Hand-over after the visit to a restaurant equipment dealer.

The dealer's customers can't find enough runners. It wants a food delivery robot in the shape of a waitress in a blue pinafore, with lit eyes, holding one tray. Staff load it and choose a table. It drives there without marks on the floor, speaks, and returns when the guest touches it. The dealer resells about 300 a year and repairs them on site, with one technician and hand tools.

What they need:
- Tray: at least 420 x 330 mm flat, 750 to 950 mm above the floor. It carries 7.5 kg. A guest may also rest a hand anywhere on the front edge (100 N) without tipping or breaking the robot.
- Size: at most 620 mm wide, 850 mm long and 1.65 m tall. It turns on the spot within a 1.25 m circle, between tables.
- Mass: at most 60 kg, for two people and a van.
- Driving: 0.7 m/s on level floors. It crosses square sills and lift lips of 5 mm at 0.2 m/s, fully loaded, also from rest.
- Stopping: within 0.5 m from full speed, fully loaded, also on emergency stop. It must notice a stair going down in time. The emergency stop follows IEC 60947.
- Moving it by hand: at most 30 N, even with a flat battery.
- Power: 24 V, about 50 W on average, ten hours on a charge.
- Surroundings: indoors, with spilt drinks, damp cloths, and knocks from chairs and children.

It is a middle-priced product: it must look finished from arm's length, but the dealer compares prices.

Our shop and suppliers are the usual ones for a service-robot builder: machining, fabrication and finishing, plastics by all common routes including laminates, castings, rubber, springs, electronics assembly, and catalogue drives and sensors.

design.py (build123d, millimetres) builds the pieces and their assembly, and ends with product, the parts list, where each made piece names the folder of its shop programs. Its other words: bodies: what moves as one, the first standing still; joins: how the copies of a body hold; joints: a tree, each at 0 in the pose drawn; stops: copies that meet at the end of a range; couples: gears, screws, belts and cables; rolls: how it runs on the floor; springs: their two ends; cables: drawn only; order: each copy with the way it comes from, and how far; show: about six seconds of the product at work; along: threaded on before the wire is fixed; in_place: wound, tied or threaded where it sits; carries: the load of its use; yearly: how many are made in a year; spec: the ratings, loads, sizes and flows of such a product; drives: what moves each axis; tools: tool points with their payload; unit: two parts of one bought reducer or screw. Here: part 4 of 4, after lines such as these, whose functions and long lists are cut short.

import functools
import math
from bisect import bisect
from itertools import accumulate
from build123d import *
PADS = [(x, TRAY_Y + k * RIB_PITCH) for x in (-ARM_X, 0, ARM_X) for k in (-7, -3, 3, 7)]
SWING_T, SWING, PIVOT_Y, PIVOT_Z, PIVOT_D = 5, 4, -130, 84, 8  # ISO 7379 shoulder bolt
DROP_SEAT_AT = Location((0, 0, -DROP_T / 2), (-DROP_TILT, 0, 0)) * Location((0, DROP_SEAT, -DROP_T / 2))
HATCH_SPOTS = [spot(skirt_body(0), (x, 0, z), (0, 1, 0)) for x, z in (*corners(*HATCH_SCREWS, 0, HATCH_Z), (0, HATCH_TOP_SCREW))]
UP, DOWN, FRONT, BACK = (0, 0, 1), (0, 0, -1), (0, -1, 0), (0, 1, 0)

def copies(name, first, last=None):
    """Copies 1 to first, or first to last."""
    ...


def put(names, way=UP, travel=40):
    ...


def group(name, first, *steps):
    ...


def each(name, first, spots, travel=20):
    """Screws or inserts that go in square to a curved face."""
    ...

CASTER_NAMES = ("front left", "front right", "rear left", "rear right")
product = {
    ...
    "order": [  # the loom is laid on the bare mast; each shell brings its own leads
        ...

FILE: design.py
        group("tray frame", "Tray frame-1", put("Tray band-1"), put(["Wrist bracket-1", *copies("Drop bracket", 2)], DOWN), put(copies("Tray pad", len(PADS))),
              put(copies("Cable clip", 18, 21) + copies("Tray plug", 2), DOWN),
              put(copies("Drop sensor", 2), -Plane(DROP_SEAT_AT).z_dir), put(copies("Sensor screw", 11, 14), -Plane(DROP_SEAT_AT).z_dir),
              put("Wrist switch-1", (1, 0, 0)), put(copies("Wrist screw", 2), (1, 0, 0)), put("Wrist glass-1", (1, 0, 0))),
        put("@tray frame", UP, 20), put(copies("Tray screw", 4)),
        group("head bracket", "Head bracket-1", put(copies("Eye standoff", 2), BACK, 20)),
        group("core", "Head dish-1", put(copies("Shell insert", 8, 9)), put("@head bracket"), put(copies("Head screw", 2))), group("face", "Head front-1", put("Visor frame-1", BACK, 140)),
        group("head", "Head back-1", put("Head strip-1", FRONT), put("@core", FRONT, 100), put("@face", FRONT, 110)), put("@head", UP, 130),
        put(copies("Neck screw", 2), FRONT, 130), put("Eye board-1", FRONT, 50), put(copies("Eye screw", 2), FRONT, 50), put("Visor-1", FRONT, 80),
        group("screen", "Touch screen-1", put("Screen computer-1", FRONT), put(copies("Computer screw", 4), FRONT)), put("@screen", BACK), put(copies("Screen screw", 4), BACK),
        put("Hatch seal-1", BACK), put("Hatch-1", BACK), *each("Shell screw", 1, HATCH_SPOTS), {"put": ["Tray-1"], "path": [[0, -7, 27], [0, -80, 20]]},
    ],
    "show": [
        {"move": {"roll": 700}, "seconds": 2},
        {"light": True, "seconds": 0.8},
        {"move": {f"{name} swivel": 180 for name in CASTER_NAMES}, "seconds": 0.6},
        {"move": {"roll": 0}, "seconds": 2},
        {"move": {"left suspension": SWING, "right suspension": SWING}, "seconds": 0.3},
        {"move": {"left suspension": 0, "right suspension": 0}, "seconds": 0.3},
    ],
    "spec": {"size": [None, 560, 1500], "grams": 55000, "volts": 24, "watts": 50, "run_hours": 10},
}
